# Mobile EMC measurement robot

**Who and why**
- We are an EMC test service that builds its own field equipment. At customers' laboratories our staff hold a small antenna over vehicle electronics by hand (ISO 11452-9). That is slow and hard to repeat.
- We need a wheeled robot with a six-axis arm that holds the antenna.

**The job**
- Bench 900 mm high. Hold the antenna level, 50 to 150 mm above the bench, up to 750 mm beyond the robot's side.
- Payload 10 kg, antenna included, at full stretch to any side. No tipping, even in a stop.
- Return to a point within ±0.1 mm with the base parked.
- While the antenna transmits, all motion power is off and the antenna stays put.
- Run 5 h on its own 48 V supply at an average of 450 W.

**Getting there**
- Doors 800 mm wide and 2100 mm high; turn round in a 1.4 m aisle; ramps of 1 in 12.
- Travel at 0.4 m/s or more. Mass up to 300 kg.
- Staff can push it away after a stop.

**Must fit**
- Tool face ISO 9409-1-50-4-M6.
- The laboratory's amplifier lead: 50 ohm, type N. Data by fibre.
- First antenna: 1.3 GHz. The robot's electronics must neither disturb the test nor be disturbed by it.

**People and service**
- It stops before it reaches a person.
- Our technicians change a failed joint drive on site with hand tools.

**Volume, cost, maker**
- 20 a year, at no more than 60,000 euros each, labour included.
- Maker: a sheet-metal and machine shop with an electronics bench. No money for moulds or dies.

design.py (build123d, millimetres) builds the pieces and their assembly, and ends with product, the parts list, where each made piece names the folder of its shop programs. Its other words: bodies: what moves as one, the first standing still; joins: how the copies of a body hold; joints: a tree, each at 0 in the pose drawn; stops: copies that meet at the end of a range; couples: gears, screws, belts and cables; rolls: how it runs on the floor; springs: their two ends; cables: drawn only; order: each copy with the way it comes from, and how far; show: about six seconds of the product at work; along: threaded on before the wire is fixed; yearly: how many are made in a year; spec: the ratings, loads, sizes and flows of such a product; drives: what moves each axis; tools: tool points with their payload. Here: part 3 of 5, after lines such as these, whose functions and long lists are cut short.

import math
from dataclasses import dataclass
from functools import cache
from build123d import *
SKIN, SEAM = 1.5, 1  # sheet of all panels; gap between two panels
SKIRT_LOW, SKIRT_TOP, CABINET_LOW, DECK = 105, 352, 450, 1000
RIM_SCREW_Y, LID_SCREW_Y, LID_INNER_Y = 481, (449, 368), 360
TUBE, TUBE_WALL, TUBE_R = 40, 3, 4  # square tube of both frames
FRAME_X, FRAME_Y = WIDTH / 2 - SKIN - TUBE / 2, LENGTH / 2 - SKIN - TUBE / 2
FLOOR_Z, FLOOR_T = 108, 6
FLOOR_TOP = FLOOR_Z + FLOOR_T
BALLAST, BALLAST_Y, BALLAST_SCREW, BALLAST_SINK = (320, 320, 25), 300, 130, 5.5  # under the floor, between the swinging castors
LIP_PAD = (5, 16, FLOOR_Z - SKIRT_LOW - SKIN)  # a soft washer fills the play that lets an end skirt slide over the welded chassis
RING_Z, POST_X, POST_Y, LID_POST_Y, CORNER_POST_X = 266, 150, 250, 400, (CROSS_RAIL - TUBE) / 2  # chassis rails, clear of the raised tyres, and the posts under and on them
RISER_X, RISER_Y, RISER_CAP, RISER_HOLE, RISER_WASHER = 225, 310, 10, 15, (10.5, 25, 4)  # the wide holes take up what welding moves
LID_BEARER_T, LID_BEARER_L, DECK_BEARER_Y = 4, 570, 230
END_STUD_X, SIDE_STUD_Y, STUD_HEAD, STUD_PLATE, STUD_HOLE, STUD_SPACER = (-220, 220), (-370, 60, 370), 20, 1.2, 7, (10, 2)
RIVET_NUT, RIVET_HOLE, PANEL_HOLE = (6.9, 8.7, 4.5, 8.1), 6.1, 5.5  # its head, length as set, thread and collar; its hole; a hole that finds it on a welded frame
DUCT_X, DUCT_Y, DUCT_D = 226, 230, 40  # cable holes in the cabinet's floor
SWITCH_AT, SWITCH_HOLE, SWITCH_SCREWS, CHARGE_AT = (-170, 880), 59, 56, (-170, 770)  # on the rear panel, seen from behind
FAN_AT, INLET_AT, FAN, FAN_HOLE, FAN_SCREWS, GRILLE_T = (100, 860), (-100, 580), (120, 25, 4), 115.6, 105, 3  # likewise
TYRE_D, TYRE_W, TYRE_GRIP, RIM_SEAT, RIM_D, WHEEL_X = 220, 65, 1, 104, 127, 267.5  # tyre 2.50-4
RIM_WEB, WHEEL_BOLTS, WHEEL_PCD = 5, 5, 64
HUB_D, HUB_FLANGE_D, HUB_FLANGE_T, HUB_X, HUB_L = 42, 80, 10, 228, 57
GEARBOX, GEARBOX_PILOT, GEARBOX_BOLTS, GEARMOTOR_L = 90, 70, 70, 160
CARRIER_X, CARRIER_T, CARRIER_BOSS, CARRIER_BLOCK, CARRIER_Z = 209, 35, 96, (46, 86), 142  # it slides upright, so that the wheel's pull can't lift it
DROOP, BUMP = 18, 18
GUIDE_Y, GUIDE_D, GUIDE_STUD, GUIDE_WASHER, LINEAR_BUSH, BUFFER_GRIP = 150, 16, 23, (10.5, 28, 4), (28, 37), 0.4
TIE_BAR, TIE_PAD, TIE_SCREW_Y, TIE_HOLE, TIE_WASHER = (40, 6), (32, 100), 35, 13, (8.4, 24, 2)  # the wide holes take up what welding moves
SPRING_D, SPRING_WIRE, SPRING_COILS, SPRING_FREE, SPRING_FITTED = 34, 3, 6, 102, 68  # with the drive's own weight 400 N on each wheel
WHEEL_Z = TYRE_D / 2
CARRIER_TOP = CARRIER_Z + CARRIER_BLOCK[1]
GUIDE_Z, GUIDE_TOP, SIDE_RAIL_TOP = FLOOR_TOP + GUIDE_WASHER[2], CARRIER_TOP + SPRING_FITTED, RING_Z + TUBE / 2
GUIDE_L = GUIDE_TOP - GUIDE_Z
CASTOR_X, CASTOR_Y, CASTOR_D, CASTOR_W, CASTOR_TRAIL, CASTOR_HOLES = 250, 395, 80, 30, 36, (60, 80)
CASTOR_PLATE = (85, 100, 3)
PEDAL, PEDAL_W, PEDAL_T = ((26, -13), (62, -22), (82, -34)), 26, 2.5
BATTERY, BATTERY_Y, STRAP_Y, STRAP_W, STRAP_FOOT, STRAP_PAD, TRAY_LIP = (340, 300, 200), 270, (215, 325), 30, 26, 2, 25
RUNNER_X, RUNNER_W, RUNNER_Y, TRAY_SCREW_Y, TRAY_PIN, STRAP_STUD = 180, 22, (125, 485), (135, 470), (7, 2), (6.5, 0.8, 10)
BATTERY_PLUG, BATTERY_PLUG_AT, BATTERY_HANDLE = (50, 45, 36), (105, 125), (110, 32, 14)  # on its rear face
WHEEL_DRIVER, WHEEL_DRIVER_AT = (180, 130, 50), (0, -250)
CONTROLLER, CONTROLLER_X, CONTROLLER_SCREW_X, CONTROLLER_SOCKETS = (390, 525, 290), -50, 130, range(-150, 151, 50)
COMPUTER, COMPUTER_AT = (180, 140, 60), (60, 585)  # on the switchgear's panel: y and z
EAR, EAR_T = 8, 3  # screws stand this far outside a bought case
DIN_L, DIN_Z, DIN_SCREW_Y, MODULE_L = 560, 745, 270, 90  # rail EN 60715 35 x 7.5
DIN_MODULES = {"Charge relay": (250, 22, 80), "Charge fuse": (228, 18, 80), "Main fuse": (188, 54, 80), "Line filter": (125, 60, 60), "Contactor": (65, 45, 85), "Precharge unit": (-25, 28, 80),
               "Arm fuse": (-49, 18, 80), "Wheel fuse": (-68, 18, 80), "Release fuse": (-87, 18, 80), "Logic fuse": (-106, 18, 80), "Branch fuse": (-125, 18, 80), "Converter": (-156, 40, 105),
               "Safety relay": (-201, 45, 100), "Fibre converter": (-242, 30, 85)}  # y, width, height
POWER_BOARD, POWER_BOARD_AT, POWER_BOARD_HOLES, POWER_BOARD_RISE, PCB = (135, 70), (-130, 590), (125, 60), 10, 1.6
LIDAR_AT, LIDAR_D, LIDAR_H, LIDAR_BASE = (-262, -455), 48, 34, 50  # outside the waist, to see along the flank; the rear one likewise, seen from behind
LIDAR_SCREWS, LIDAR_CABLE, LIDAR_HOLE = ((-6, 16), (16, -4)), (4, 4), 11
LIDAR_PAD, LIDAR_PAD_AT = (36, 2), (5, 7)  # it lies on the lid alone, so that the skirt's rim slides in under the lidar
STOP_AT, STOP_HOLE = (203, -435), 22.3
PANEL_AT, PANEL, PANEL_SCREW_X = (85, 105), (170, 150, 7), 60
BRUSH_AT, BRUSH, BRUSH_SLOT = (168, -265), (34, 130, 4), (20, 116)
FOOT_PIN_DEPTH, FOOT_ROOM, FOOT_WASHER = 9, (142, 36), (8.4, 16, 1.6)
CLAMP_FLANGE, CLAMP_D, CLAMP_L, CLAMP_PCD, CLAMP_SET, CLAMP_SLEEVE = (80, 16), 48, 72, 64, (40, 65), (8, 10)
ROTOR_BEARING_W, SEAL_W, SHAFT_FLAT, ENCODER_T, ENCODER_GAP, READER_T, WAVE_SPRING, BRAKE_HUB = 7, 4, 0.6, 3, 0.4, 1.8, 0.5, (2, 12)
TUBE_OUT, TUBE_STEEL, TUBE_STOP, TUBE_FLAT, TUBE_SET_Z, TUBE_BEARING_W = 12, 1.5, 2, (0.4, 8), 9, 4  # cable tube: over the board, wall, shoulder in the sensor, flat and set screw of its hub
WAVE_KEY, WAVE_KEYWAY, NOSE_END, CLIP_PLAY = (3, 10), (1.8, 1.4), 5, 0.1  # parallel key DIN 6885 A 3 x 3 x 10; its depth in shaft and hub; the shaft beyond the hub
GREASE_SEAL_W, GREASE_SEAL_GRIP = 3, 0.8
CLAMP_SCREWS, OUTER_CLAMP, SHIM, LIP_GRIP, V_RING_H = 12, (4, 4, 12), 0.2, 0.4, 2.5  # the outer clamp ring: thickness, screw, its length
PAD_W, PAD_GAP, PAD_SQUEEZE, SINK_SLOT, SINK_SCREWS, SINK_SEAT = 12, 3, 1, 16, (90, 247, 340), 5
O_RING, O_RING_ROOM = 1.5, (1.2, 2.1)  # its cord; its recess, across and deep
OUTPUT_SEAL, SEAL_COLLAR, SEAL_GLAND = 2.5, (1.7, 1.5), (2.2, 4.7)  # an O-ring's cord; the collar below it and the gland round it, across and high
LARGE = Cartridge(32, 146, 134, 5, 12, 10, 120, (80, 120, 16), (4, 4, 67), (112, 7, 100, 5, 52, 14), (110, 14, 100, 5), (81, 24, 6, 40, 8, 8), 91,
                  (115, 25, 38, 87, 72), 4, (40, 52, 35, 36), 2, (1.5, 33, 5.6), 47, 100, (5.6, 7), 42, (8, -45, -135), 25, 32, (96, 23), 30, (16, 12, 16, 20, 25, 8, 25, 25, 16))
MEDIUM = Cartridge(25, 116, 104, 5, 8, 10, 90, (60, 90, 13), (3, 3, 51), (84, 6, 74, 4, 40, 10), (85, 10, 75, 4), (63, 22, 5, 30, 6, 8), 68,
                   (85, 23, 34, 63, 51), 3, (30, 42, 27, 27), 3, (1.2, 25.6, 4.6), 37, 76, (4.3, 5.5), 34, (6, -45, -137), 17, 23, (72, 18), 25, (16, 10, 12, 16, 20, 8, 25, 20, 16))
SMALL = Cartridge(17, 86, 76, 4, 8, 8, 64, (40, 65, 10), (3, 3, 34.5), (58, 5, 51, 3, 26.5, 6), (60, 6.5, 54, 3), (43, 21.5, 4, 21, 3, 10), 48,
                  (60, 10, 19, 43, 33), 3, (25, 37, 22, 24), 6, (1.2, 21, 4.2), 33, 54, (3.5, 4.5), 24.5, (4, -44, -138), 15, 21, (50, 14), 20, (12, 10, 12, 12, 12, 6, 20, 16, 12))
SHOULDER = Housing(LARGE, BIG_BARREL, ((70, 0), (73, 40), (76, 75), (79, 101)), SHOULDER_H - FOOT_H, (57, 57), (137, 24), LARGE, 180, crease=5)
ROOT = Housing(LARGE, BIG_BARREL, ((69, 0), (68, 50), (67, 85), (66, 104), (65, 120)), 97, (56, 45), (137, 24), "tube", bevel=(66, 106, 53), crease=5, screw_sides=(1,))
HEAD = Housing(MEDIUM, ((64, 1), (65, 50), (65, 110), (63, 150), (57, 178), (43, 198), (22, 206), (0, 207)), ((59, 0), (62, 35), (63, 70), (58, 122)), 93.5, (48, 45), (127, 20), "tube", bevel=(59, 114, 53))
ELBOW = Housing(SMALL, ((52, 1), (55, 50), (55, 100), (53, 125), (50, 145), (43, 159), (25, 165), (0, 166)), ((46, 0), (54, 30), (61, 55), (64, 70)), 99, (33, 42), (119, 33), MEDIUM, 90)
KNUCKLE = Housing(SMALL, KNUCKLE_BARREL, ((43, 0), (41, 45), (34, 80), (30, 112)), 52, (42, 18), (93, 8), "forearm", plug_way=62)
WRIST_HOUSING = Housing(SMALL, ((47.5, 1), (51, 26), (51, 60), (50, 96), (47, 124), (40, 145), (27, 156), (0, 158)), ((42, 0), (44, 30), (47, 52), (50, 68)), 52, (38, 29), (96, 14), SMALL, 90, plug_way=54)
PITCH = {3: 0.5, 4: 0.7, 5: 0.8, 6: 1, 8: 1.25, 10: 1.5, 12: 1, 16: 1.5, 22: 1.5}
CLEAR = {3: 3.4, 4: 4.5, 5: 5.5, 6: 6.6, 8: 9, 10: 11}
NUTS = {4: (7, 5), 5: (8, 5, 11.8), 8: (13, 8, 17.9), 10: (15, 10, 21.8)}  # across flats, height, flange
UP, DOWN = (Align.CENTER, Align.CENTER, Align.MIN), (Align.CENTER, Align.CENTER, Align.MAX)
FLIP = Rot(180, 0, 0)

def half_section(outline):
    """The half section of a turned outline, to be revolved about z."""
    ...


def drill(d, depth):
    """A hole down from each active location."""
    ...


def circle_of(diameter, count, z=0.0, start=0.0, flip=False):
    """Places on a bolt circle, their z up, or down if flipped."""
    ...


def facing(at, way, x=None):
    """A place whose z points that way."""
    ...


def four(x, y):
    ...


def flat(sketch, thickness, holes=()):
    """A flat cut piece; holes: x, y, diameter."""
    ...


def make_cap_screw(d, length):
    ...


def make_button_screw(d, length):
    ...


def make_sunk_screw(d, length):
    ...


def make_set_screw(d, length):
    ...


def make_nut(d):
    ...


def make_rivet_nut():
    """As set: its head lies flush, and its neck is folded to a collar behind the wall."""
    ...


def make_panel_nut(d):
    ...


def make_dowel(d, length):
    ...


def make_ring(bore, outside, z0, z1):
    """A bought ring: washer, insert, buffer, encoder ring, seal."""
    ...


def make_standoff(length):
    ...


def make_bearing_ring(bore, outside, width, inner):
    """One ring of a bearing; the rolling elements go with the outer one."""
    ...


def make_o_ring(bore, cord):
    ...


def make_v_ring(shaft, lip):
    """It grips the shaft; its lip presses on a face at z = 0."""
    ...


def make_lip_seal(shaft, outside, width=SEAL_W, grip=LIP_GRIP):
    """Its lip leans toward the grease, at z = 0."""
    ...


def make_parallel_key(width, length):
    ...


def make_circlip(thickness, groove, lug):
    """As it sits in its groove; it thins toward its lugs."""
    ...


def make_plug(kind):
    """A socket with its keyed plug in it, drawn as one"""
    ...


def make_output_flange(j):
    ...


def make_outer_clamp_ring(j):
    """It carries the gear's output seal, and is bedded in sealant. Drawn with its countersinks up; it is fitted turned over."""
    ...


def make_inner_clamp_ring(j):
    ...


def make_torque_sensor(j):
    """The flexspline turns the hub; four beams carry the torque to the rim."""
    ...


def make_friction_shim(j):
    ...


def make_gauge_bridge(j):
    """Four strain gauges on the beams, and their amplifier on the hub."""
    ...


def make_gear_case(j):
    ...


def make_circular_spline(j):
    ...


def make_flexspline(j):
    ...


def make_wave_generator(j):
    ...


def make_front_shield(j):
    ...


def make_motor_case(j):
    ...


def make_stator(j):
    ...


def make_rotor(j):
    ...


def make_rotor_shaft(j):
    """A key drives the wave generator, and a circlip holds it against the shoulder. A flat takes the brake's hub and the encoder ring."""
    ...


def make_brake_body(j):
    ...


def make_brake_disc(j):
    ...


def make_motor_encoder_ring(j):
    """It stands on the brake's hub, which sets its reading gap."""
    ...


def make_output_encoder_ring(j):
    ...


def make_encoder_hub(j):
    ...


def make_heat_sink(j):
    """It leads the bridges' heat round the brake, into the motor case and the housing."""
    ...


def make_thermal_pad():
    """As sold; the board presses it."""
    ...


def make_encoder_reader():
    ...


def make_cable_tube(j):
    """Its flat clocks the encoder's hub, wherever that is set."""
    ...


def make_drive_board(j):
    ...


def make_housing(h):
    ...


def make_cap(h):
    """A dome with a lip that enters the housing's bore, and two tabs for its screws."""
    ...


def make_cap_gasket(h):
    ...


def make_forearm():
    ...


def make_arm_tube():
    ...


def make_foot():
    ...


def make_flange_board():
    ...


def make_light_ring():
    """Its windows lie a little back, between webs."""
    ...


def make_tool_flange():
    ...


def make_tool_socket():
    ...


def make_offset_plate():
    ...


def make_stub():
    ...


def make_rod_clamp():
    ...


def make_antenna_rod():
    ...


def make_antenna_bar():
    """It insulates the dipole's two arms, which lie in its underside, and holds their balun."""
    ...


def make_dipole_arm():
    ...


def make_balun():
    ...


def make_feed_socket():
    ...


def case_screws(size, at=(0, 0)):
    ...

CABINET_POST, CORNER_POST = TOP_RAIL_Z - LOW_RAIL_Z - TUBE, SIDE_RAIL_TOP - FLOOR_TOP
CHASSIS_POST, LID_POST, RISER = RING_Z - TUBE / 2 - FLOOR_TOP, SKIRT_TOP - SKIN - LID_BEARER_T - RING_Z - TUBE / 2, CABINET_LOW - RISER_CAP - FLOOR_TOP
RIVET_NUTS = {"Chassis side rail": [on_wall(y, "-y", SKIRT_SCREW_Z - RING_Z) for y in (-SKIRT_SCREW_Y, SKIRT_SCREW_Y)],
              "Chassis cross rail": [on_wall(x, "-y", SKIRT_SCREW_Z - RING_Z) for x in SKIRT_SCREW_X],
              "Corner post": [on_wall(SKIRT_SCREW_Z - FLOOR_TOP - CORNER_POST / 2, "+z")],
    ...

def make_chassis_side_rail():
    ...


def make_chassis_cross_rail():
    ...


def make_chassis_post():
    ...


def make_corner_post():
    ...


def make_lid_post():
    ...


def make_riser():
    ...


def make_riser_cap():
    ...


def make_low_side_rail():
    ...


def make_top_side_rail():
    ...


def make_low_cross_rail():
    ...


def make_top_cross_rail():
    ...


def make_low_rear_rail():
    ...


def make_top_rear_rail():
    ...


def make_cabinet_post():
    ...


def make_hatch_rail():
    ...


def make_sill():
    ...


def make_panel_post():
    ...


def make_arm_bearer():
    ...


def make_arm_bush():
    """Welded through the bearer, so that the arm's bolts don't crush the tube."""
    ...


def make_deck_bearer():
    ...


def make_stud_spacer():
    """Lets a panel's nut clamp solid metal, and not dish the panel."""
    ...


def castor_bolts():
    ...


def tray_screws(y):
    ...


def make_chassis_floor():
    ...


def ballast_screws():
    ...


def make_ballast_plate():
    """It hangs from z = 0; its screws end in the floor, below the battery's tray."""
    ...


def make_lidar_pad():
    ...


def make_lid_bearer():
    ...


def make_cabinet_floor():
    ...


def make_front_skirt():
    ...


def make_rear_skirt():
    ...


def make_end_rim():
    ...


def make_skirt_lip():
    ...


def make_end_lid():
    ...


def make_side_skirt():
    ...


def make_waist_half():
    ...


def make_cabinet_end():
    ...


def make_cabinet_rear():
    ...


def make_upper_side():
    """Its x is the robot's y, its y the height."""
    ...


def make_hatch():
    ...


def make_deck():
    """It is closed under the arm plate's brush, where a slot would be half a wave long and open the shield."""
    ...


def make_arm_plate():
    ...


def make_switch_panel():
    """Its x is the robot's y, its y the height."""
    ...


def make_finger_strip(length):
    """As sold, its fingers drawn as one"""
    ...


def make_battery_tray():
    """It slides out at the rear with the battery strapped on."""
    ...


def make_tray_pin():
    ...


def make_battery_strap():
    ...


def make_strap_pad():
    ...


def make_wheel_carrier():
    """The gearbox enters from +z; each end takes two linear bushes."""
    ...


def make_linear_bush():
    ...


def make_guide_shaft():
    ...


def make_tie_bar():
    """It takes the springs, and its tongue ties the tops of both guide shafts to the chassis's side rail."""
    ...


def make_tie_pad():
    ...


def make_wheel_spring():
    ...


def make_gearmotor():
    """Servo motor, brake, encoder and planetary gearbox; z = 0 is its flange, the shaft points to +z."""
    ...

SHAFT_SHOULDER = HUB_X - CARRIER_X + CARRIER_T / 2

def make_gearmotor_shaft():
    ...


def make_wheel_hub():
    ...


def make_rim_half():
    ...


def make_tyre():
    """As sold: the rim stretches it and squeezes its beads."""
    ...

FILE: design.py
def make_castor_plate():
    with BuildPart() as plate:
        with BuildSketch():
            RectangleRounded(*CASTOR_PLATE[:2], 7)
            with GridLocations(*CASTOR_HOLES, 2, 2):
                Circle(CLEAR[8] / 2, mode=Mode.SUBTRACT)
        extrude(amount=-CASTOR_PLATE[2])
        revolve(half_section([(0, -3), (54, -3), (54, -11), (16, -11), (16, -17), (26, -17), (26, -20), (0, -20)]), Axis.Z)
    return plate.part


CASTOR_AXLE = (0, CASTOR_TRAIL, CASTOR_D / 2 - FLOOR_Z)


def make_castor_fork():
    """Its brake pedal is drawn as one with it"""
    _, y, z = CASTOR_AXLE
    with BuildPart() as fork:
        with BuildSketch(Plane.YZ) as side:
            Polygon((-30, -13), (-30, -30), (y - 14, z - 4), (y, z - 14), (y + 14, z - 4), (36, -30), (32, -13), align=None)
            fillet(side.vertices(), 3)
        extrude(amount=CASTOR_W / 2 + 5, both=True)
        with Locations((0, 0, -16.9)):
            Box(CASTOR_W + 4, 120, FLOOR_Z, align=DOWN, mode=Mode.SUBTRACT)
        with BuildSketch(Plane.YZ):
            Polygon(*[(y, z - PEDAL_T) for y, z in PEDAL], *PEDAL[::-1], align=None)
        extrude(amount=PEDAL_W / 2, both=True)
        with Locations((0, 0, -11.1)):
            Cylinder(28, 5.8, align=DOWN)
            drill(16.1, 6)
        with Locations(facing(CASTOR_AXLE, (1, 0, 0))):
            Cylinder(5, CASTOR_W + 12, mode=Mode.SUBTRACT)
    return fork.part


def make_castor_axle():
    """The bolt with its nut."""
    with BuildPart() as bolt:
        Cylinder(5, CASTOR_W + 12)
        with BuildSketch(Plane.XY.offset(CASTOR_W / 2 + 5), Plane.XY.offset(-CASTOR_W / 2 - 11)):
            RegularPolygon(9, 6)
        extrude(amount=6)
    return bolt.part


def make_castor_wheel():
    half = CASTOR_W / 2
    with BuildPart() as wheel:
        revolve(half_section([(10.1, -half - 1.9), (22, -half - 1.9), (24, 4 - half), (52, 4 - half), (56, -half), (CASTOR_D, -half), (CASTOR_D, half), (56, half), (52, half - 4), (24, half - 4),
                         (22, half + 1.9), (10.1, half + 1.9)]), Axis.Z)
        fillet(wheel.edges().filter_by(GeomType.CIRCLE).filter_by(lambda e: e.radius > CASTOR_D / 2 - 1), 7)
    return wheel.part


# ================================================================ bought electrics
# Each is drawn as one piece, its buttons, knobs and rotors too
def make_battery():
    """Its handle and its socket are at the rear."""
    width, depth, bar = BATTERY_HANDLE
    with BuildPart() as pack:
        Box(*BATTERY, align=UP)
        fillet(pack.edges(), 5)
        with Locations((-40, BATTERY[1] / 2, BATTERY_PLUG_AT[1])):
            Box(width + 2 * bar, 2 * (depth + bar), bar)
            with Locations((0, depth / 2, 0)):
                Box(width, depth, bar, mode=Mode.SUBTRACT)
        with Locations((BATTERY_PLUG_AT[0], BATTERY[1] / 2, BATTERY_PLUG_AT[1])):
            Box(BATTERY_PLUG[0], 24, BATTERY_PLUG[2], mode=Mode.SUBTRACT)
    return pack.part


def make_battery_plug():
    """Its y = 0 is the battery's rear face; its leads leave sideways."""
    width, depth, height = BATTERY_PLUG
    with BuildPart() as plug:
        with Locations((0, -12, 0)):
            Box(width, depth + 12, height, align=(Align.CENTER, Align.MIN, Align.CENTER))
        fillet(plug.edges().group_by(Axis.Y)[-1], 3)
    return plug.part


def finned_case(size):
    """A case with cooling fins, a row of plugs and two ears for its screws."""
    w, l, h = size
    with BuildPart() as case:
        Box(w + 4 * EAR, l, EAR_T, align=UP)
        Box(w, l, h, align=UP)
        with Locations((0, 0, h)):
            with GridLocations(w / 12, 0, 11, 1):
                Box(w / 20, l, 9, align=DOWN, mode=Mode.SUBTRACT)
        with Locations((0, l / 2, h / 2 - 4)):
            with GridLocations(w / 5, 0, 5, 1):
                Box(w / 8, 16, 16)
        with Locations(*[(x, y, EAR_T) for x, y in case_screws(size)]):
            drill(CLEAR[4], EAR_T)
    return case.part


def make_wheel_driver():
    return finned_case(WHEEL_DRIVER)


def make_computer():
    return finned_case(COMPUTER)


def make_arm_controller():
    w, l, h = CONTROLLER
    with BuildPart() as box:
        Box(w, 2 * RISER_Y + TUBE, EAR_T, align=UP)
        Box(w, l, h, align=UP)
        with Locations((w / 2, 120, h / 2), (-w / 2, 120, h / 2)):  # air slots
            with Locations(*[(0, 0, 16 * k) for k in range(-5, 6)]):
                Box(6, 180, 7, mode=Mode.SUBTRACT)
        with Locations(*[facing((x, -l / 2, h - 70), (0, -1, 0)) for x in CONTROLLER_SOCKETS]):
            Cylinder(15, 18, align=UP)
        with Locations(*[(x, y, EAR_T) for x, y in four(CONTROLLER_SCREW_X, RISER_Y)]):
            drill(CLEAR[4], EAR_T)
    return box.part


def make_din_rail():
    with BuildPart() as rail:
        with BuildSketch(Plane.YZ):
            Polygon((0, 0), (13.5, 0), (13.5, 6.5), (17.5, 6.5), (17.5, 7.5), (12.5, 7.5), (12.5, 1), (0, 1), align=None)
            mirror(about=Plane.YZ)
        extrude(amount=DIN_L / 2, both=True)
        with Locations((-DIN_SCREW_Y, 0, 1), (DIN_SCREW_Y, 0, 1)):
            drill(CLEAR[4], 1)
    return rail.part


def make_din_module(name):
    _, width, height = DIN_MODULES[name]
    with BuildPart() as module:
        with BuildSketch(Plane.YZ):
            Polygon((0, 7.5), (17.5, 7.5), (17.5, 6.5), (16.9, 6.5), (17.7, 3), (19.2, 3), (19.2, 16), (21, 16), (21, 3), (MODULE_L / 2, 3), (MODULE_L / 2, 0.65 * height), (25, 0.65 * height), (25, height), (0, height), align=None)
            mirror(about=Plane.YZ)
        extrude(amount=width / 2, both=True)
        with Locations((0, 0, 0.65 * height)):  # terminal screws
            with GridLocations(width / 2, MODULE_L - 20, 2, 2):
                drill(6, 5)
    return module.part


def make_power_board():
    return flat(RectangleRounded(*POWER_BOARD, 3), PCB, [(x, y, 3.2) for x, y in four(POWER_BOARD_HOLES[0] / 2, POWER_BOARD_HOLES[1] / 2)])


def make_lidar():
    with BuildPart() as lidar:
        with BuildSketch():
            RectangleRounded(LIDAR_BASE, LIDAR_BASE, 4)
        extrude(amount=6)
        revolve(half_section([(0, 6), (LIDAR_D + 1, 6), (LIDAR_D, 14), (LIDAR_D - 2, LIDAR_H, 3), (0, LIDAR_H)]), Axis.Z)
        with Locations(*[Pos(x, y) * FLIP for x, y in LIDAR_SCREWS]):
            drill(3, 7)
    return lidar.part


def panel_device(barrel, depth, head):
    """A device that goes through a panel and takes a nut; head: its outline above the panel."""
    with BuildPart() as device:
        revolve(half_section([(0, -depth), (barrel - 3, -depth), (barrel - 3, -14), (barrel, -14), (barrel, 0), *head]), Axis.Z)
    return device.part


def make_stop_button():
    return panel_device(22, 55, [(28, 0), (28, 8), (36, 8), (38, 24), (44, 26), (44, 32, 2), (26, 35), (0, 35.5)])


def make_push_button():
    return panel_device(16, 38, [(21, 0), (21, 11, 1), (15, 11), (15, 13, 1), (0, 13)])


def make_jog_stick():
    return panel_device(22, 45, [(39, 0), (39, 16), (34, 24), (20, 38), (15, 44), (13, 72, 3), (0, 73)])


def make_fibre_port():
    return panel_device(16, 26, [(32, 0), (32, 9), (30, 9), (30, 14, 2), (0, 14)])


def make_charging_socket():
    return panel_device(22, 40, [(34, 0), (34, 4), (30, 4), (30, 18, 2), (0, 18)])


def make_release_switch():
    return panel_device(22, 70, [(30, 0), (30, 10, 1), (24, 10), (22, 26, 2), (0, 26)])


def make_main_switch():
    """Its z = 0 lies against the inside of the panel."""
    with BuildPart() as switch:
        with BuildSketch():
            RectangleRounded(72, 72, 8)
        extrude(amount=-45)
        Cylinder(SWITCH_HOLE / 2 - 0.5, 8, align=UP)
        with BuildSketch():
            SlotOverall(50, 14, rotation=90)
        extrude(amount=26)
        with GridLocations(SWITCH_SCREWS, SWITCH_SCREWS, 2, 2):
            drill(4, 9)
    return switch.part


def make_fan():
    side, depth, flange = FAN
    with BuildPart() as fan:
        with BuildSketch(Plane.XY, Plane.XY.offset(flange - depth)):
            RectangleRounded(side, side, 6)
        extrude(amount=-flange)
        Cylinder(side / 2 - 0.5, depth, align=DOWN)
        drill(FAN_HOLE, depth)
        with Locations((0, 0, 3 - depth)):  # struts
            with PolarLocations(0, 2, 45, 180):
                Box(FAN_HOLE + 2, 5, 3, align=DOWN)
        with Locations((0, 0, -2)):
            Cylinder(21, depth - 2, align=DOWN)
        with Locations(*[p * Rot(35, 0, 0) for p in circle_of(70, 7, -11.5)]):  # blades
            Box(38, 24, 1.5)
        with GridLocations(FAN_SCREWS, FAN_SCREWS, 2, 2):
            drill(4.3, depth)
    return fan.part


def make_fan_grille():
    with BuildSketch() as plan:
        with GridLocations(0, 6, 1, 17):
            Rectangle(FAN_HOLE, 3)
        Circle(FAN_HOLE / 2 - 3, mode=Mode.INTERSECT)
        Rectangle(4, FAN_HOLE, mode=Mode.SUBTRACT)
    return flat(RectangleRounded(FAN[0], FAN[0], 6) - plan.sketch, GRILLE_T, [(x, y, CLEAR[4]) for x, y in four(FAN_SCREWS / 2, FAN_SCREWS / 2)])


def make_touch_panel():
    with BuildPart() as panel:
        with BuildSketch():
            RectangleRounded(*PANEL[:2], 30)
        extrude(amount=PANEL[2])
        fillet(panel.edges().group_by(Axis.Z)[-1], 4)
        with Locations(*circle_of(2 * PANEL_SCREW_X, 2, flip=True)):
            drill(4, 5.5)
    return panel.part


def make_cable_brush():
    with BuildPart() as brush:
        with BuildSketch():
            RectangleRounded(*BRUSH[:2], 10)
        extrude(amount=BRUSH[2])
        with BuildSketch():
            RectangleRounded(*BRUSH_SLOT, 8)
        extrude(amount=-10)
        with Locations((0, 0, BRUSH[2])):
            Box(12, BRUSH_SLOT[1] - 16, 1.5, align=DOWN, mode=Mode.SUBTRACT)
    return brush.part


def make_grommet():
    with BuildPart() as grommet:
        revolve(half_section([(DUCT_D - 6, -2), (DUCT_D + 3, -2), (DUCT_D + 3, 0), (DUCT_D, 0), (DUCT_D, SKIN), (DUCT_D + 6, SKIN), (DUCT_D + 6, SKIN + 2), (DUCT_D - 6, SKIN + 2)]), Axis.Z)
    return grommet.part


def make_weld_stud(head, plate, length):
    with BuildPart() as stud:
        revolve(half_section([(0, 0), (head, 0), (head, plate), (5, plate), (5, length, 0.5), (0, length)]), Axis.Z)
    return stud.part


# ================================================================ pieces: what each is, and the function that draws it
PIECES, SHAPES = {}, {}
WHITE, GREY, BRIGHT = "white paint", "grey paint", "aluminium"
STEEL, SHEET, ALU, ALU_HARD, ALU_CAST = "mild steel S235", "steel DC01", "aluminium 6061-T6", "aluminium 7075-T6", "aluminium A356"


def made(name, material, finish, make, *sizes):
    PIECES[name], SHAPES[name] = {"folder": name.lower().replace(" ", "_"), "material": material, "finish": finish}, (make, sizes)


def bought(name, what, make, *sizes, **facts):
    PIECES[name], SHAPES[name] = {"bought": what, **facts}, (make, sizes)


def thread(male, d, start, end):
    return {"male": male, "d": d, "pitch": PITCH[d], "from": list(start), "to": list(end)}


def screw(kind, d, length, locked=True):
    """The name of a standard screw, which is listed when it is first asked for. The robot shakes, so all have thread lock but those in or near plastics, or with a lock nut."""
    norm, make = {"Cap": ("ISO4762", make_cap_screw), "Button": ("ISO7380", make_button_screw), "Sunk": ("ISO10642", make_sunk_screw), "Set": ("ISO4026", make_set_screw)}[kind]
    name = f"{kind} screw M{d}x{length}" + ", thread lock" * locked
    bought(name, f"{norm} M{d}x{length}", make, d, length)
    return name


def dowel(d, length):
    name = f"Dowel {d}x{length:.0f}"
    bought(name, f"ISO2338 {d}x{length:.0f}", make_dowel, d, length)
    return name


def finger_strip(length):
    name = f"Finger strip {length}"
    bought(name, f"EMC finger strip, self-adhesive, {length} long", make_finger_strip, length, material="beryllium copper", finish="tin", flexible=True)
    return name


for name, make in (("Chassis side rail", make_chassis_side_rail), ("Chassis cross rail", make_chassis_cross_rail), ("Chassis post", make_chassis_post), ("Lid post", make_lid_post),
                   ("Corner post", make_corner_post), ("Riser", make_riser), ("Riser cap", make_riser_cap), ("Chassis floor", make_chassis_floor), ("Lid bearer", make_lid_bearer),
                   ("Tie pad", make_tie_pad), ("Ballast plate", make_ballast_plate)):
    made(name, STEEL, "dark grey paint", make)
for name, make in (("Low side rail", make_low_side_rail), ("Top side rail", make_top_side_rail), ("Low cross rail", make_low_cross_rail), ("Top cross rail", make_top_cross_rail),
                   ("Low rear rail", make_low_rear_rail), ("Top rear rail", make_top_rear_rail), ("Cabinet post", make_cabinet_post), ("Hatch rail", make_hatch_rail), ("Sill", make_sill),
                   ("Panel post", make_panel_post), ("Arm bearer", make_arm_bearer), ("Arm bush", make_arm_bush), ("Deck bearer", make_deck_bearer)):
    made(name, STEEL, WHITE, make)
for name, make in (("Cabinet floor", make_cabinet_floor), ("Waist half", make_waist_half), ("Front skirt", make_front_skirt), ("Rear skirt", make_rear_skirt), ("End rim", make_end_rim), ("Skirt lip", make_skirt_lip),
                   ("End lid", make_end_lid), ("Side skirt", make_side_skirt), ("Cabinet end", make_cabinet_end), ("Cabinet rear", make_cabinet_rear),
                   ("Upper side", make_upper_side), ("Hatch", make_hatch), ("Deck", make_deck)):
    made(name, SHEET, WHITE, make)
made("Battery tray", SHEET, "dark grey paint", make_battery_tray)
made("Battery strap", SHEET, "zinc steel", make_battery_strap)
made("Stud spacer", STEEL, "zinc steel", make_stud_spacer)
made("Switch panel", "aluminium 5052-H32", BRIGHT, make_switch_panel)
made("Lidar pad", "aluminium 5052-H32", BRIGHT, make_lidar_pad)
made("Arm plate", ALU, BRIGHT, make_arm_plate)
made("Wheel carrier", ALU, BRIGHT, make_wheel_carrier)
made("Tie bar", STEEL, "zinc steel", make_tie_bar)
made("Wheel hub", "steel C45", "zinc steel", make_wheel_hub)
made("Rim half", ALU, GREY, make_rim_half)
made("Wheel spring", "spring steel", "zinc steel", make_wheel_spring)
made("Power board", "FR4", "green plastic", make_power_board)

made("Flange board", "FR4", "green plastic", make_flange_board)
made("Foot", ALU_CAST, "#a8a8a6 paint", make_foot)
made("Upper arm tube", ALU, BRIGHT, make_arm_tube)
made("Forearm", ALU_CAST, WHITE, make_forearm)
made("Tool flange", ALU, BRIGHT, make_tool_flange)
made("Offset plate", ALU, "black paint", make_offset_plate)
made("Stub", ALU, BRIGHT, make_stub)
made("Rod clamp", "acetal (POM)", "black plastic", make_rod_clamp)
made("Antenna rod", ALU, BRIGHT, make_antenna_rod)
made("Antenna bar", "PA12", "black paint", make_antenna_bar)
made("Dipole arm", "brass C260", "brass", make_dipole_arm)
HOUSINGS = {"Shoulder": SHOULDER, "Arm root": ROOT, "Arm head": HEAD, "Elbow": ELBOW, "Knuckle": KNUCKLE, "Wrist": WRIST_HOUSING}
for name, h in HOUSINGS.items():
    made(f"{name} housing", ALU_CAST, WHITE, make_housing, h)
    made(f"{name} cap", "PA12", WHITE, make_cap, h)
    if h is not ROOT:  # it takes the shoulder's gasket
        made(f"{name} gasket", "foam", "grey rubber", make_cap_gasket, h)

# The gear's torque at 2000 rpm (it bears 281, 140 and 51 N m on average, 433, 204 and 70 at peak); the motor's lasting torque, and the speed that it is wound for;
# the brake's torque; grams of gear, motor, output bearing, rotor bearing and brake
RATINGS = {LARGE: (178, 4.3, 2000, 5, (890, 1290, 700, 33, 620)), MEDIUM: (87, 2.4, 3000, 2.5, (420, 655, 300, 26, 310)), SMALL: (31, 0.5, 4000, 0.6, (150, 195, 160, 22, 120))}
for j, (gear_nm, motor_nm, rpm, brake_nm, (gear_g, motor_g, cross_g, ball_g, brake_g)) in RATINGS.items():
    n = j.size
    for name, material, make in (("Output flange", ALU_HARD, make_output_flange), ("Torque sensor", ALU_HARD, make_torque_sensor), ("Gear case", ALU, make_gear_case),
                                 ("Front shield", ALU, make_front_shield), ("Motor case", ALU, make_motor_case), ("Heat sink", ALU, make_heat_sink), ("Encoder hub", ALU, make_encoder_hub),
                                 ("Outer clamp ring", ALU_HARD, make_outer_clamp_ring), ("Inner clamp ring", ALU_HARD, make_inner_clamp_ring)):
        made(f"{name} {n}", material, BRIGHT, make, j)
    made(f"Rotor shaft {n}", ALU_HARD, BRIGHT, make_rotor_shaft, j)
    made(f"Cable tube {n}", "stainless steel 304", "ground steel", make_cable_tube, j)
    made(f"Drive board {n}", "FR4", "green plastic", make_drive_board, j)
    gear = f"strain wave reducer, high-torque cup component set {n}, 100 to 1, {gear_nm} N m, hollow wave generator with keyway"
    bought(f"Circular spline {n}", gear, make_circular_spline, j, material="cast iron", finish="grey steel", grams=0.5 * gear_g)
    bought(f"Flexspline {n}", gear, make_flexspline, j, material="alloy steel", finish="bright steel", grams=0.2 * gear_g)
    bought(f"Wave generator {n}", gear, make_wave_generator, j, material="bearing steel", finish="bright steel", grams=0.3 * gear_g)
    bought(f"Circlip {n}", f"shaft circlip DIN 471 {j.shaft[2]} x {j.clip[0]}, groove {j.clip[1]} x {j.clip[0] + CLIP_PLAY:.1f}", make_circlip, *j.clip,
           material="spring steel", finish="blackened spring steel", flexible=True)
    motor = f"frameless torque motor {j.motor[0]} x {j.motor[1]}, bore {j.motor[4]}, 48 V, {motor_nm} N m, wound for {rpm} rpm, with thermistor"
    bought(f"Stator {n}", motor, make_stator, j, material="laminated steel and copper", finish="copper", grams=round(0.71 * motor_g))
    bought(f"Rotor {n}", motor, make_rotor, j, material="steel ring with neodymium magnets", finish="nickel", grams=round(0.29 * motor_g))
    for side, share in (("inner", 0.42), ("outer", 0.58)):
        bought(f"Output bearing {n} {side} ring", "crossed roller bearing {} x {} x {}, split outer ring".format(*j.bearing), make_bearing_ring, *j.bearing, side == "inner",
               material="bearing steel", finish="ground steel", grams=round(share * cross_g))
        bought(f"Rotor bearing {n} {side} ring", f"thin section ball bearing {j.shaft[0]} x {j.shaft[1]} x {ROTOR_BEARING_W}, radial", make_bearing_ring, *j.shaft[:2], ROTOR_BEARING_W, side == "inner",
               material="bearing steel", finish="ground steel", grams=round(share * ball_g))
        bought(f"Tube bearing {n} {side} ring", f"thin section ball bearing {j.tube} x {j.tube_bearing} x {TUBE_BEARING_W}, radial", make_bearing_ring, j.tube, j.tube_bearing, TUBE_BEARING_W, side == "inner",
               material="bearing steel", finish="ground steel")
    brake = f"spring-applied brake {brake_nm} N m, 48 V, hollow, bore {j.shaft[3]} with a flat"
    bought(f"Brake body {n}", brake, make_brake_body, j, material="steel", finish="zinc steel", grams=round(0.85 * brake_g))
    bought(f"Brake disc {n}", brake, make_brake_disc, j, material="steel hub with linings", finish="dark grey steel", grams=round(0.15 * brake_g))
    bought(f"Motor encoder ring {n}", f"magnetic encoder ring on a hub, absolute 17 bit, bore {j.shaft[3]} with a flat", make_motor_encoder_ring, j, material="steel", finish="black steel")
    bought(f"Output encoder ring {n}", f"magnetic encoder ring on a steel carrier, absolute 19 bit, bore {j.tube + 4}", make_output_encoder_ring, j, material="steel", finish="black steel")
    bought(f"Gauge bridge {n}", f"strain gauge bridge, four gauges with amplifier, size {n}", make_gauge_bridge, j, material="polyimide", finish="orange plastic", grams=4)
    bought(f"Wave spring {n}", f"wave washer for a bearing of {j.shaft[1]}, 1.5 high when free", make_ring, j.shaft[1] - 4, j.shaft[1] - 0.4, 0, WAVE_SPRING, material="spring steel", finish="blackened steel")  # drawn flat
    bought(f"Shaft seal {n}", f"rotary shaft seal {j.shaft[0]} x {j.seal} x {SEAL_W}", make_lip_seal, j.shaft[0], j.seal, material="rubber NBR", finish="black rubber")
    bought(f"Grease seal {n}", f"slim rotary lip seal {j.shoulder_d} x {j.grease_seal} x {GREASE_SEAL_W}", make_lip_seal, j.shoulder_d, j.grease_seal, GREASE_SEAL_W, GREASE_SEAL_GRIP,
           material="rubber NBR", finish="black rubber")
    bought(f"Output seal {n}", f"ORING {j.case}x{OUTPUT_SEAL}", make_o_ring, j.case - LIP_GRIP, OUTPUT_SEAL, material="rubber NBR")
    bought(f"Hub seal {n}", f"ORING {int(j.sensor[4])}x{O_RING}", make_o_ring, int(j.sensor[4]), O_RING, material="rubber NBR")
    bought(f"Tube seal {n}", f"V-ring for a shaft of {j.tube}, {V_RING_H} high", make_v_ring, j.tube, j.shaft[2] - 2, material="rubber NBR", finish="black rubber")
    bought(f"Friction shim {n}", f"diamond-coated friction shim for strain wave set {n}, {SHIM} thick", make_friction_shim, j, material="steel", finish="nickel")
    bought(f"Lead sleeve {n}", f"insulating bush for a hole of {j.leads[1]}", make_ring, j.leads[0] + 0.1, j.leads[1] + 0.1, j.rear_z, j.motor_top, material="PTFE", finish="white plastic")
bought("Wave generator key", "parallel key DIN6885 A {0} x {0} x {1}, steel C45".format(*WAVE_KEY), make_parallel_key, *WAVE_KEY, material="steel C45", finish="bright steel")
bought("Thermal pad", f"soft self-adhesive thermal pad 6 W/mK, {PAD_W} x {PAD_W} x {PAD_GAP + PAD_SQUEEZE}", make_thermal_pad, material="silicone rubber", finish="blue rubber")
bought("Standoff", f"male-female hexagon standoff M3 x {POWER_BOARD_RISE} + 5, brass", make_standoff, POWER_BOARD_RISE, material="brass", finish="brass",
       threads=[thread(True, 3, (0, 0, 0), (0, 0, -5)), thread(False, 3, (0, 0, POWER_BOARD_RISE), (0, 0, POWER_BOARD_RISE - 7))])
for kind, what, finish, grams in (("XT30", "2 poles, 15 A, 30 A peak", "yellow", 2), ("XT60", "2 poles, 30 A, 60 A peak", "yellow", 7), ("DF11-6", "6 pins, 2 A", "black", 0.6), ("DF11-10", "10 pins, 2 A a pin", "black", 1),
                                  ("Mega-Fit", "6 pins, 18 A a pin", "black", 9), ("Mini-Fit", "6 pins, 9 A a pin", "white", 4), ("Micro-Fit", "3 pins, 8.5 A a pin", "black", 1.5),
                                  ("PicoBlade", "4 pins, 1 A", "white", 0.2), ("SH", "3 pins, 1 A", "white", 0.1)):
    bought(f"{kind} plug", f"keyed plug and board socket {kind}, {what}", make_plug, kind, material="PA6", finish=f"{finish} plastic", grams=grams)
bought("Encoder reader", "magnetic encoder reader chip, 3.3 V, SPI, DFN-16", make_encoder_reader, material="epoxy", finish="black plastic", grams=0.2)
bought("Clamp sleeve", "compression limiter 5.5 x 8.1 x 10", make_ring, CLEAR[5], CLAMP_SLEEVE[0] + 0.1, -CLAMP_SLEEVE[1], 0, material="brass", finish="brass")
bought("Strap pad", f"self-adhesive EPDM foam strip {STRAP_W} x 3, pressed to {STRAP_PAD}", make_strap_pad, material="foam rubber", finish="black rubber", grams=5)
bought("Cap insert", "INSERT M3x4", make_ring, 3, 4, -4, 0)
bought("Foot washer", "ISO7089 M8", make_ring, *FOOT_WASHER[:2], 0, FOOT_WASHER[2])
bought("Riser washer", "large washer {} x {} x {}, DIN 7349".format(*RISER_WASHER), make_ring, *RISER_WASHER[:2], 0, RISER_WASHER[2], material="steel", finish="zinc steel")
bought("Lock nut M4", "ISO10511 M4", make_nut, 4)
bought("Guide washer", "hardened washer {} x {} x {}, DIN 6340".format(*GUIDE_WASHER), make_ring, *GUIDE_WASHER[:2], 0, GUIDE_WASHER[2], material="hardened steel", finish="blackened steel")
bought("Tie washer", "large washer ISO7093 M8, {1} x {2}".format(*TIE_WASHER), make_ring, *TIE_WASHER[:2], 0, TIE_WASHER[2], material="steel", finish="zinc steel")
bought("Lip pad", "self-adhesive EPDM foam washer {} x {} x 2.5, pressed to {}".format(*LIP_PAD), make_ring, *LIP_PAD[:2], 0, LIP_PAD[2], material="foam rubber", finish="black rubber")
for d in (5, 8, 10):
    bought(f"Flange nut M{d}", f"serrated flange nut M{d}, class 8, zinc plated, DIN 6923", make_nut, d, material="steel, class 8", finish="zinc steel", threads=[thread(False, d, (0, 0, 0), (0, 0, NUTS[d][1]))])
bought("Rivet nut", "blind rivet nut M4, small countersunk head, as set in a wall of 3", make_rivet_nut, material="zinc steel", finish="zinc steel", grams=1.1, set=True,
       threads=[thread(False, 4, (0, 0, RIVET_NUT[2] - RIVET_NUT[1]), (0, 0, -RIVET_NUT[1]))])
bought("Weld stud", f"projection weld stud M5 x 50 on a plate of {STUD_HEAD}", make_weld_stud, STUD_HEAD, STUD_PLATE, 50, material=STEEL, finish="steel", threads=[thread(True, 5, (0, 0, 2), (0, 0, 50))])
bought("Strap stud", f"weld stud M5 x {STRAP_STUD[2]}, ISO 13918 PT", make_weld_stud, *STRAP_STUD, material=STEEL, finish="steel", threads=[thread(True, 5, (0, 0, 1), (0, 0, STRAP_STUD[2]))])
bought("Tray pin", "shoulder screw M5, shoulder {} x {}, DIN 923, thread lock".format(*TRAY_PIN), make_tray_pin, material="steel", finish="zinc steel", threads=[thread(True, 5, (0, 0, 0), (0, 0, -7))])
bought("Status light ring", "LED status ring 24 V 1 W, with a signal input", make_light_ring, material="PC", finish="#a4a4a8 plastic")
bought("Balun", "potted balun 1 to 1, 50 ohm, 0.4 to 3 GHz, 20 W, with a coaxial lead", make_balun, material="epoxy", finish="black plastic", grams=4)
bought("Tool socket", "tool I/O socket, 8 pins, 24 V 3 A, M12 x 1 body", make_tool_socket, material="brass", finish="black steel", threads=[thread(True, 12, (0, 0, 0), (0, 0, -12))])
bought("Feed socket", "type N bulkhead socket, 50 ohm, M12 x 1 body", make_feed_socket, material="brass", finish="nickel", threads=[thread(True, 12, (0, 0, 0), (0, 0, -12))])
GEARMOTOR = "brushless servo gearmotor 48 V 400 W, planetary 25 to 1, 30 N m, with encoder and 1.3 N m brake"
bought("Wheel gearmotor", GEARMOTOR, make_gearmotor, material="aluminium", finish="black paint", grams=4200, threads=[thread(False, 6, (x, y, 0), (x, y, -14)) for x, y in four(GEARBOX_BOLTS / 2, GEARBOX_BOLTS / 2)])
bought("Wheel gearmotor shaft", GEARMOTOR, make_gearmotor_shaft, material="steel", finish="steel", grams=400, threads=[thread(False, 8, (0, 0, SHAFT_SHOULDER + HUB_L - 1), (0, 0, SHAFT_SHOULDER + HUB_L - 20))])
bought("Tyre", "solid rubber tyre 2.50-4, 220 x 65, treaded, 150 kg", make_tyre, material="rubber", finish="black rubber", grams=1700)
bought("Hub washer", "large washer 8.4 x 36 x 3", make_ring, 8.4, 36, 0, 3, material="steel", finish="zinc steel")
bought("Guide shaft", f"hardened and ground shaft {GUIDE_D} x {GUIDE_L}, one end M10 x {GUIDE_STUD}, the other tapped M8", make_guide_shaft, material="hardened shaft steel", finish="ground steel",
       threads=[thread(True, 10, (0, 0, 0), (0, 0, -GUIDE_STUD)), thread(False, 8, (0, 0, GUIDE_L), (0, 0, GUIDE_L - 18))])
bought("Linear bush", "linear ball bush LM16UU, {} x {} x {}".format(GUIDE_D, *LINEAR_BUSH), make_linear_bush, material="bearing steel", finish="ground steel", grams=69)
bought("Droop buffer", "polyurethane rubber buffer ring 15.6 x 28, 90 Shore A", make_ring, GUIDE_D - BUFFER_GRIP, GUIDE_WASHER[1], 0, CARRIER_Z - DROOP - GUIDE_Z, material="rubber", finish="black rubber")
bought("Bump buffer", "polyurethane rubber buffer sleeve 15.6 x 25, 90 Shore A", make_ring, GUIDE_D - BUFFER_GRIP, 25, BUMP, SPRING_FITTED, material="rubber", finish="black rubber")
CASTOR = "black swivel castor 108 high, top plate 100 x 85, holes 80 x 60, nylon wheel 80 x 30, 120 kg, with brake"
bought("Castor plate", CASTOR, make_castor_plate, material="steel", finish="black steel", grams=295)
bought("Castor fork", CASTOR, make_castor_fork, material="steel", finish="black steel", grams=220)
bought("Castor axle", CASTOR, make_castor_axle, material="steel", finish="zinc steel", grams=40)
bought("Castor wheel", CASTOR, make_castor_wheel, material="PA6", finish="#33332f plastic", grams=101)
bought("Battery", "lithium iron phosphate battery 48 V 60 Ah, 100 A, with management board, protection, thermistor, fuse 80 A and a shrouded socket", make_battery, material="steel case", finish="blue paint", grams=31000)
bought("Battery plug", "keyed battery plug, two poles, 60 V 120 A, latching, touch-proof", make_battery_plug, material="PC", finish="grey plastic", grams=140)
bought("Wheel driver", "two-channel servo driver 48 V, 2 x 30 A peak, logic 24 V, with brake outputs, a brake release input and safe torque off", make_wheel_driver, material="aluminium", finish="black paint", grams=1200)
bought("Arm controller", "robot controller 48 V DC, 30 A, 60 A peak, with fieldbus master, safe stop inputs, safe speed limits, a brake release input and braking shunt", make_arm_controller, material="steel case", finish=GREY, grams=13000)
bought("Computer", "fanless industrial computer 24 V 35 W", make_computer, material="aluminium", finish="dark grey paint", grams=1800)
bought("DIN rail", "top hat rail EN 60715 35 x 7.5", make_din_rail, material="steel", finish="zinc steel")
for name, what, finish, grams in (("Main fuse", "two-pole fuse holder with fuses 63 A, 60 V DC", "white plastic", 280), ("Contactor", "DC contactor 60 V 80 A with mirror contact, coil 24 V", "grey plastic", 420),
                                  ("Safety relay", "programmable safety relay 24 V, 16 inputs, 8 outputs, each with its own delay and reset", "yellow plastic", 320),
                                  ("Precharge unit", "precharge unit 60 V DC, relay with coil 24 V, resistor 22 ohm 50 W, 1 s timer, thermal cut-out, and a contact that closes when the link is charged", "grey plastic", 180),
                                  ("Charge relay", "DC relay 60 V 30 A with a break contact, coil 48 V", "grey plastic", 110), ("Converter", "DC converter 48 V to 24 V, 5 A", "grey plastic", 510),
                                  ("Line filter", "EMC line filter 60 V DC 80 A", BRIGHT, 650), ("Fibre converter", "Ethernet to fibre converter 24 V 3 W", "blue plastic", 200),
                                  *[(f"{use} fuse", f"fuse holder with fuse {amps} A, 60 V DC", "white plastic", 60) for use, amps in (("Charge", 25), ("Arm", 32), ("Wheel", 25), ("Release", 3), ("Logic", 2), ("Branch", 6))]):
    bought(name, f"{what}, clips on a DIN rail", make_din_module, name, material="PA6", finish=finish, grams=grams)
bought("Lidar", "2D lidar scanner 24 V 3 W, 270 degrees, with protective fields of its own and two stop outputs", make_lidar, material="PC", finish="black plastic", grams=130,
       threads=[thread(False, 3, (x, y, 0), (x, y, 7)) for x, y in LIDAR_SCREWS])
for name, what, make, d, finish, grams in (("Emergency stop", "emergency stop button 22 mm, 44 mm head, twist release, 2 NC", make_stop_button, 22, "red plastic", 56),
                                           ("Red button", "panel push button 16 mm, red, lit 24 V, 3 A", make_push_button, 16, "#8c1c1c plastic", 18),
                                           ("Green button", "panel push button 16 mm, green, lit 24 V, 3 A", make_push_button, 16, "#12925c plastic", 18),
                                           ("Jog stick", "panel joystick 22 mm, two axes, 24 V, with rubber boot", make_jog_stick, 22, "black plastic", 70),
                                           ("Charging socket", "panel charging socket 22 mm, two poles and a pilot, 60 V 25 A, with cap", make_charging_socket, 22, "black plastic", 45),
                                           ("Release switch", "rotary cam switch 22 mm, 8 positions, 3 poles, 60 V DC 4 A", make_release_switch, 22, "black plastic", 90),
                                           ("Release button", "panel push button 16 mm, white, spring return, 60 V DC 3 A", make_push_button, 16, "white plastic", 18),
                                           ("Fibre port", "fibre-optic bulkhead coupler 16 mm with cap", make_fibre_port, 16, "white plastic", 20)):
    bought(name, what, make, material="PA6", finish=finish, grams=grams, threads=[thread(True, d, (0, 0, 0), (0, 0, -14))])
for d in (16, 22):
    bought(f"Panel nut M{d}", f"panel nut M{d} x 1.5", make_panel_nut, d, material="brass", finish="nickel", threads=[thread(False, d, (0, 0, 0), (0, 0, 4))])
bought("Stop legend", "yellow legend disc 70 for a 22 mm stop button", make_ring, STOP_HOLE, 70, 0, 1, material="PC", finish="#f0b018 plastic")
bought("Touch panel", "touch panel 7 inch, 24 V 6 W", make_touch_panel, material="aluminium", finish="#b4b4b8 paint", grams=420,
       threads=[thread(False, 4, (x, 0, 0), (x, 0, 5.5)) for x in (-PANEL_SCREW_X, PANEL_SCREW_X)])
bought("Main switch", "rotary battery switch, two poles, 60 V DC 100 A, for a panel hole of 59", make_main_switch, material="PA6", finish="red plastic", grams=320,
       threads=[thread(False, 4, (x, y, 0), (x, y, -9)) for x, y in four(SWITCH_SCREWS / 2, SWITCH_SCREWS / 2)])
bought("Cabinet fan", "axial fan 120 x 120 x 25, 24 V 4 W, 135 m3/h", make_fan, material="PBT-GF30", finish="black plastic", grams=172)
bought("Fan grille", "EMC guard grille 120 x 120 with wire mesh", make_fan_grille, material="aluminium", finish=WHITE, grams=70)
bought("Cable brush", "brush cable grommet 130 x 34", make_cable_brush, material="rubber", finish="black rubber", grams=30)
bought("Floor grommet", f"rubber grommet for a hole of {DUCT_D} in sheet of {SKIN}", make_grommet, material="rubber", finish="black rubber")

# ================================================================ copies: where each stands, what it moves with, and the order of assembly
PLACES, BODIES, JOINS, JOINTS = {}, {"base": []}, [], []
X, Y, Z = Vector(1, 0, 0), Vector(0, 1, 0), Vector(0, 0, 1)
FRONT, REAR = HALF_TURNS = (Pos(), Rot(0, 0, 180))


def copies(piece, places, body="base"):
    """Adds a copy of the piece at each place, and gives their names."""
    first = len(PLACES.setdefault(piece, [])) + 1
    PLACES[piece] += places
    names = [f"{piece}-{first + k}" for k in range(len(places))]
    BODIES.setdefault(body, []).extend(names)
    return names


def copy(piece, place=Pos(), body="base"):
    return copies(piece, [place], body)[0]


def put(names, way=None, travel=40):
    step = {"put": [names] if isinstance(names, str) else names}
    return step if way is None else {**step, "from": [round(v, 4) for v in way], "travel": round(travel)}


def group(name, steps, way, travel):
    return [{"group": name, "steps": steps}, put("@" + name, way, travel)]


def join(how, piece, *others):
    JOINS.extend([piece, other, how] for other in others)


def axis_of(place):
    return Plane(place).z_dir


def driven(piece, places, body="base", travel=None):
    """Steps that put screws in along their own axes, and nuts likewise."""
    ways = {}
    for name, place in zip(copies(piece, places, body), places):
        ways.setdefault(tuple(round(v, 4) + 0 for v in axis_of(place)), []).append(name)
    return [put(names, way, travel or SHAPES[piece][1][-1] + 3) for way, names in ways.items()]


def rivet_nuts(*pieces):
    """Steps that set the rivet nuts in every copy of these pieces."""
    seats = [(f"{piece}-{k}", at * place) for piece in pieces for k, at in enumerate(PLACES[piece], 1) for place in RIVET_NUTS[piece]]
    JOINS.extend([f"Rivet nut-{k}", host, "crimp"] for k, (host, _) in enumerate(seats, len(PLACES.get("Rivet nut", [])) + 1))
    return driven("Rivet nut", [place for _, place in seats], travel=12)


def hinge(name, on, moves, at, axis, **more):
    JOINTS.append({"name": name, "type": "hinge", "on": on, "moves": moves, "at": list(at), "axis": list(axis), **more})


def along_x(y, z):
    return Pos(0, y, z)


def along_y(x, z):
    return Pos(x, 0, z) * Rot(0, 0, 90)


def upright(x, y, z):
    return Pos(x, y, z) * Rot(0, 0, 90) * Rot(0, -90, 0)


def both(place):
    return [turn * place for turn in HALF_TURNS]


def build_chassis():
    """Its rear is open between two corner posts, for the battery."""
    floor = copy("Chassis floor", Pos(0, 0, FLOOR_Z))
    risers = copies("Riser", [upright(x, y, FLOOR_TOP + RISER / 2) for x, y in four(RISER_X, RISER_Y)])
    caps = copies("Riser cap", [Pos(x, y, FLOOR_TOP + RISER) for x, y in four(RISER_X, RISER_Y)])
    under_sides = [copies("Chassis post", [turn * upright(FRAME_X, y, FLOOR_TOP + CHASSIS_POST / 2) for y in (-POST_Y, POST_Y)]) for turn in HALF_TURNS]
    under_cross = copies("Chassis post", [upright(x, -FRAME_Y, FLOOR_TOP + CHASSIS_POST / 2) for x in (-POST_X, POST_X)])
    corners = copies("Corner post", [REAR * upright(x, -FRAME_Y, FLOOR_TOP + CORNER_POST / 2) for x in (-CORNER_POST_X, CORNER_POST_X)])
    lid_posts = copies("Lid post", [upright(x, -FRAME_Y + 4, RING_Z + (TUBE + LID_POST) / 2) for x in (-POST_X, POST_X)])
    rear_posts = copies("Lid post", [upright(s * (FRAME_X - 4), LID_POST_Y, RING_Z + (TUBE + LID_POST) / 2) for s in (1, -1)])  # on the side rails, clear of the lidar's screws
    sides, cross = copies("Chassis side rail", both(along_y(FRAME_X, RING_Z))), copy("Chassis cross rail", along_x(-FRAME_Y, RING_Z))
    bearers = copies("Lid bearer", both(Pos(0, 0, SKIRT_TOP - SKIN - LID_BEARER_T)))
    pads = copies("Tie pad", both(Pos(FRAME_X, 0, SIDE_RAIL_TOP)))
    posts = [*under_sides[0], *under_sides[1], *under_cross, *corners]
    join("weld", floor, *risers, *posts)
    join("weld", cross, *under_cross, *lid_posts, *sides)
    JOINS.extend([riser, cap, "weld"] for riser, cap in zip(risers, caps))
    for side, under, corner, rear_post, pad, bearer, props in zip(sides, under_sides, corners, rear_posts, pads, bearers, (lid_posts, rear_posts)):
        join("weld", side, *under, corner, rear_post, pad)
        join("weld", bearer, *props)
    return [put(floor), *[put(names, Z) for names in (risers, caps, posts)], put(sides, Z, 120), *[put(names, Z) for names in (cross, pads, lid_posts + rear_posts, bearers)],
            *rivet_nuts("Chassis side rail", "Chassis cross rail", "Corner post")]


def build_ballast():
    seat = FLOOR_Z - BALLAST[2] + BALLAST_SINK
    return [put(copy("Ballast plate", Pos(0, BALLAST_Y, FLOOR_Z)), -Z), *driven(screw("Cap", 5, 25), [Pos(x, y, seat) * FLIP for x, y in ballast_screws()], travel=35)]


WHEELS, SPRINGS, STOPS, DRIVES, COUPLES = [], [], [], [], []


def build_castors():
    steps = []
    for k, (x, y) in enumerate(four(CASTOR_X, CASTOR_Y), 1):
        top = Pos(x, y, FLOOR_Z)
        fork = top * REAR
        axle = fork * facing(CASTOR_AXLE, X)
        parts = [copy("Castor plate", top), copy("Castor fork", fork, f"castor fork {k}"), copy("Castor wheel", axle, f"castor wheel {k}"), copy("Castor axle", axle, f"castor fork {k}")]
        hinge(f"castor swivel {k}", "base", f"castor fork {k}", top.position, Z)
        hinge(f"castor wheel {k}", f"castor fork {k}", f"castor wheel {k}", axle.position, X)
        WHEELS.append([f"castor wheel {k}", parts[2]])
        steps.append(put(parts, -Z))
        for s in (-1, 1):  # the screws come in beside the fork
            screws = copies(screw("Button", 8, 20), [top * Pos(s * CASTOR_HOLES[0] / 2, w * CASTOR_HOLES[1] / 2, -CASTOR_PLATE[2]) * FLIP for w in (-1, 1)])
            steps.append({"put": screws, "path": [[0, 0, -23], [15 * s, 0, 0], [0, 0, -100]]})
    return steps + driven("Flange nut M8", [Pos(x, y, FLOOR_TOP) for x, y in castor_bolts()], travel=15)


def build_drive_wheel(side, s):
    """s: 1 on the right, -1 on the left."""
    slide, wheel, out = f"{side} carrier", f"{side} wheel", X * s
    axle = lambda x: facing((s * x, 0, WHEEL_Z), out, Y * s)
    on_guides = lambda z, turn=Pos(): [Pos(s * CARRIER_X, y, z) * turn for y in (-GUIDE_Y, GUIDE_Y)]
    carrier = copy("Wheel carrier", facing((s * CARRIER_X, 0, WHEEL_Z), -out, -Y * s), slide)
    upper, lower = copies("Linear bush", on_guides(CARRIER_TOP), slide), copies("Linear bush", on_guides(CARRIER_Z, FLIP), slide)
    motor = [copy("Wheel gearmotor", axle(CARRIER_X - CARRIER_T / 2), slide), copy("Wheel gearmotor shaft", axle(CARRIER_X - CARRIER_T / 2), wheel)]
    join("glue", carrier, *upper, *lower)
    unit = [put(carrier), put(upper, Z), put(lower, -Z), put(motor, -out, 100),
            *driven(screw("Cap", 6, 45), [axle(CARRIER_X + CARRIER_T / 2) * Pos(x, y) for x, y in four(GEARBOX_BOLTS / 2, GEARBOX_BOLTS / 2)], slide)]
    washers, droops, guides = copies("Guide washer", on_guides(FLOOR_TOP)), copies("Droop buffer", on_guides(GUIDE_Z)), copies("Guide shaft", on_guides(GUIDE_Z))
    on_rail = [Pos(s * FRAME_X, y, GUIDE_TOP + TIE_BAR[1]) for y in (-TIE_SCREW_Y, TIE_SCREW_Y)]
    springs, bumps = copies("Wheel spring", on_guides(CARRIER_TOP)), copies("Bump buffer", on_guides(CARRIER_TOP))
    for guide, droop, bump in zip(guides, droops, bumps):
        join("press", guide, droop, bump)
    steps = [put(washers, Z), put(droops, Z), {"group": slide, "steps": unit}, {"put": ["@" + slide], "path": [[0, 0, 60], [-s * 40, 0, 0], [0, 0, 300]]},
             put(springs, Z), put(bumps, Z, SPRING_FITTED), put(guides, Z, GUIDE_L + GUIDE_STUD + 2), put(copy("Tie bar", Rot(0, 0, 90 - 90 * s) * Pos(CARRIER_X, 0, GUIDE_TOP)), Z),
             *driven(screw("Cap", 8, 20), on_guides(GUIDE_TOP + TIE_BAR[1])), *driven("Flange nut M10", on_guides(FLOOR_Z, FLIP), travel=15),
             put(copies("Tie washer", on_rail), Z), *driven(screw("Cap", 8, 16), [p * Pos(0, 0, TIE_WASHER[2]) for p in on_rail])]
    SPRINGS.extend({"copy": name, "from": [slide, list(p.position)], "to": ["base", list(p.position + Z * SPRING_FITTED)]} for name, p in zip(springs, on_guides(CARRIER_TOP)))
    hub, tyre = copy("Wheel hub", axle(HUB_X), wheel), copy("Tyre", axle(WHEEL_X), wheel)
    rims = copies("Rim half", [axle(WHEEL_X) * FLIP, axle(WHEEL_X)], wheel)
    join("press", tyre, *rims)
    unit = [put(hub), put(rims[0], out, 60), put(tyre, out, 70), put(rims[1], out), *driven(screw("Cap", 8, 20), [axle(WHEEL_X + RIM_WEB) * p for p in circle_of(WHEEL_PCD, WHEEL_BOLTS)], wheel)]
    steps += [*group(wheel, unit, out, 90), put(copy("Hub washer", axle(HUB_X + HUB_L), wheel), out), *driven(screw("Button", 8, 20), [axle(HUB_X + HUB_L + 3)], wheel)]
    JOINTS.append({"name": slide, "type": "slide", "on": "base", "moves": slide, "at": [s * CARRIER_X, GUIDE_Y, CARRIER_Z], "axis": list(Z), "range": [-DROOP, BUMP]})
    hinge(wheel, slide, wheel, (s * WHEEL_X, 0, WHEEL_Z), X)
    STOPS.extend([{"joint": slide, "at": -DROOP, "between": [lower[0], droops[0]]}, {"joint": slide, "at": BUMP, "between": [upper[0], bumps[0]]}])
    DRIVES.append({"joint": wheel, "by": motor, "rated": 30, "peak": 85, "speed": 260, "brake": True})
    WHEELS.append([wheel, tyre])
    return steps


LIDARS = both(Pos(*LIDAR_AT, SKIRT_TOP + LIDAR_PAD[1]))

def build_base_electrics():
    top, under = SKIRT_TOP - SKIN, -LIDAR_PAD[1] - SKIN - LID_BEARER_T
    return [*driven("Tray pin", [Pos(x, y, FLOOR_TOP) for x, y in tray_screws(TRAY_SCREW_Y[0])], travel=12),
            put(copy("Wheel driver", Pos(*WHEEL_DRIVER_AT, FLOOR_TOP)), Z, 340), *driven(screw("Button", 4, 8), [Pos(x, y, FLOOR_TOP + EAR_T) for x, y in case_screws(WHEEL_DRIVER, WHEEL_DRIVER_AT)]),
            put(copies("End lid", both(Pos(0, 0, top))), Z),
            *driven(screw("Button", 4, 6), [p for y in LID_SCREW_Y for p in both(Pos(0, -y, SKIRT_TOP))]),
            put(copies("Lidar pad", [p * Pos(0, 0, -LIDAR_PAD[1]) for p in LIDARS]), Z), put(copies("Lidar", LIDARS), Z),
            *[{"put": copies(screw("Cap", 3, 12, False), [p * Pos(x, y, under) * FLIP for x, y in LIDAR_SCREWS]), "path": [[0, 0, -20], [0, math.copysign(100, p.position.Y), 0]]} for p in LIDARS]]


BATTERY_SOCKET = Pos(BATTERY_PLUG_AT[0], BATTERY_Y + BATTERY[1] / 2, FLOOR_TOP + SKIN + BATTERY_PLUG_AT[1])
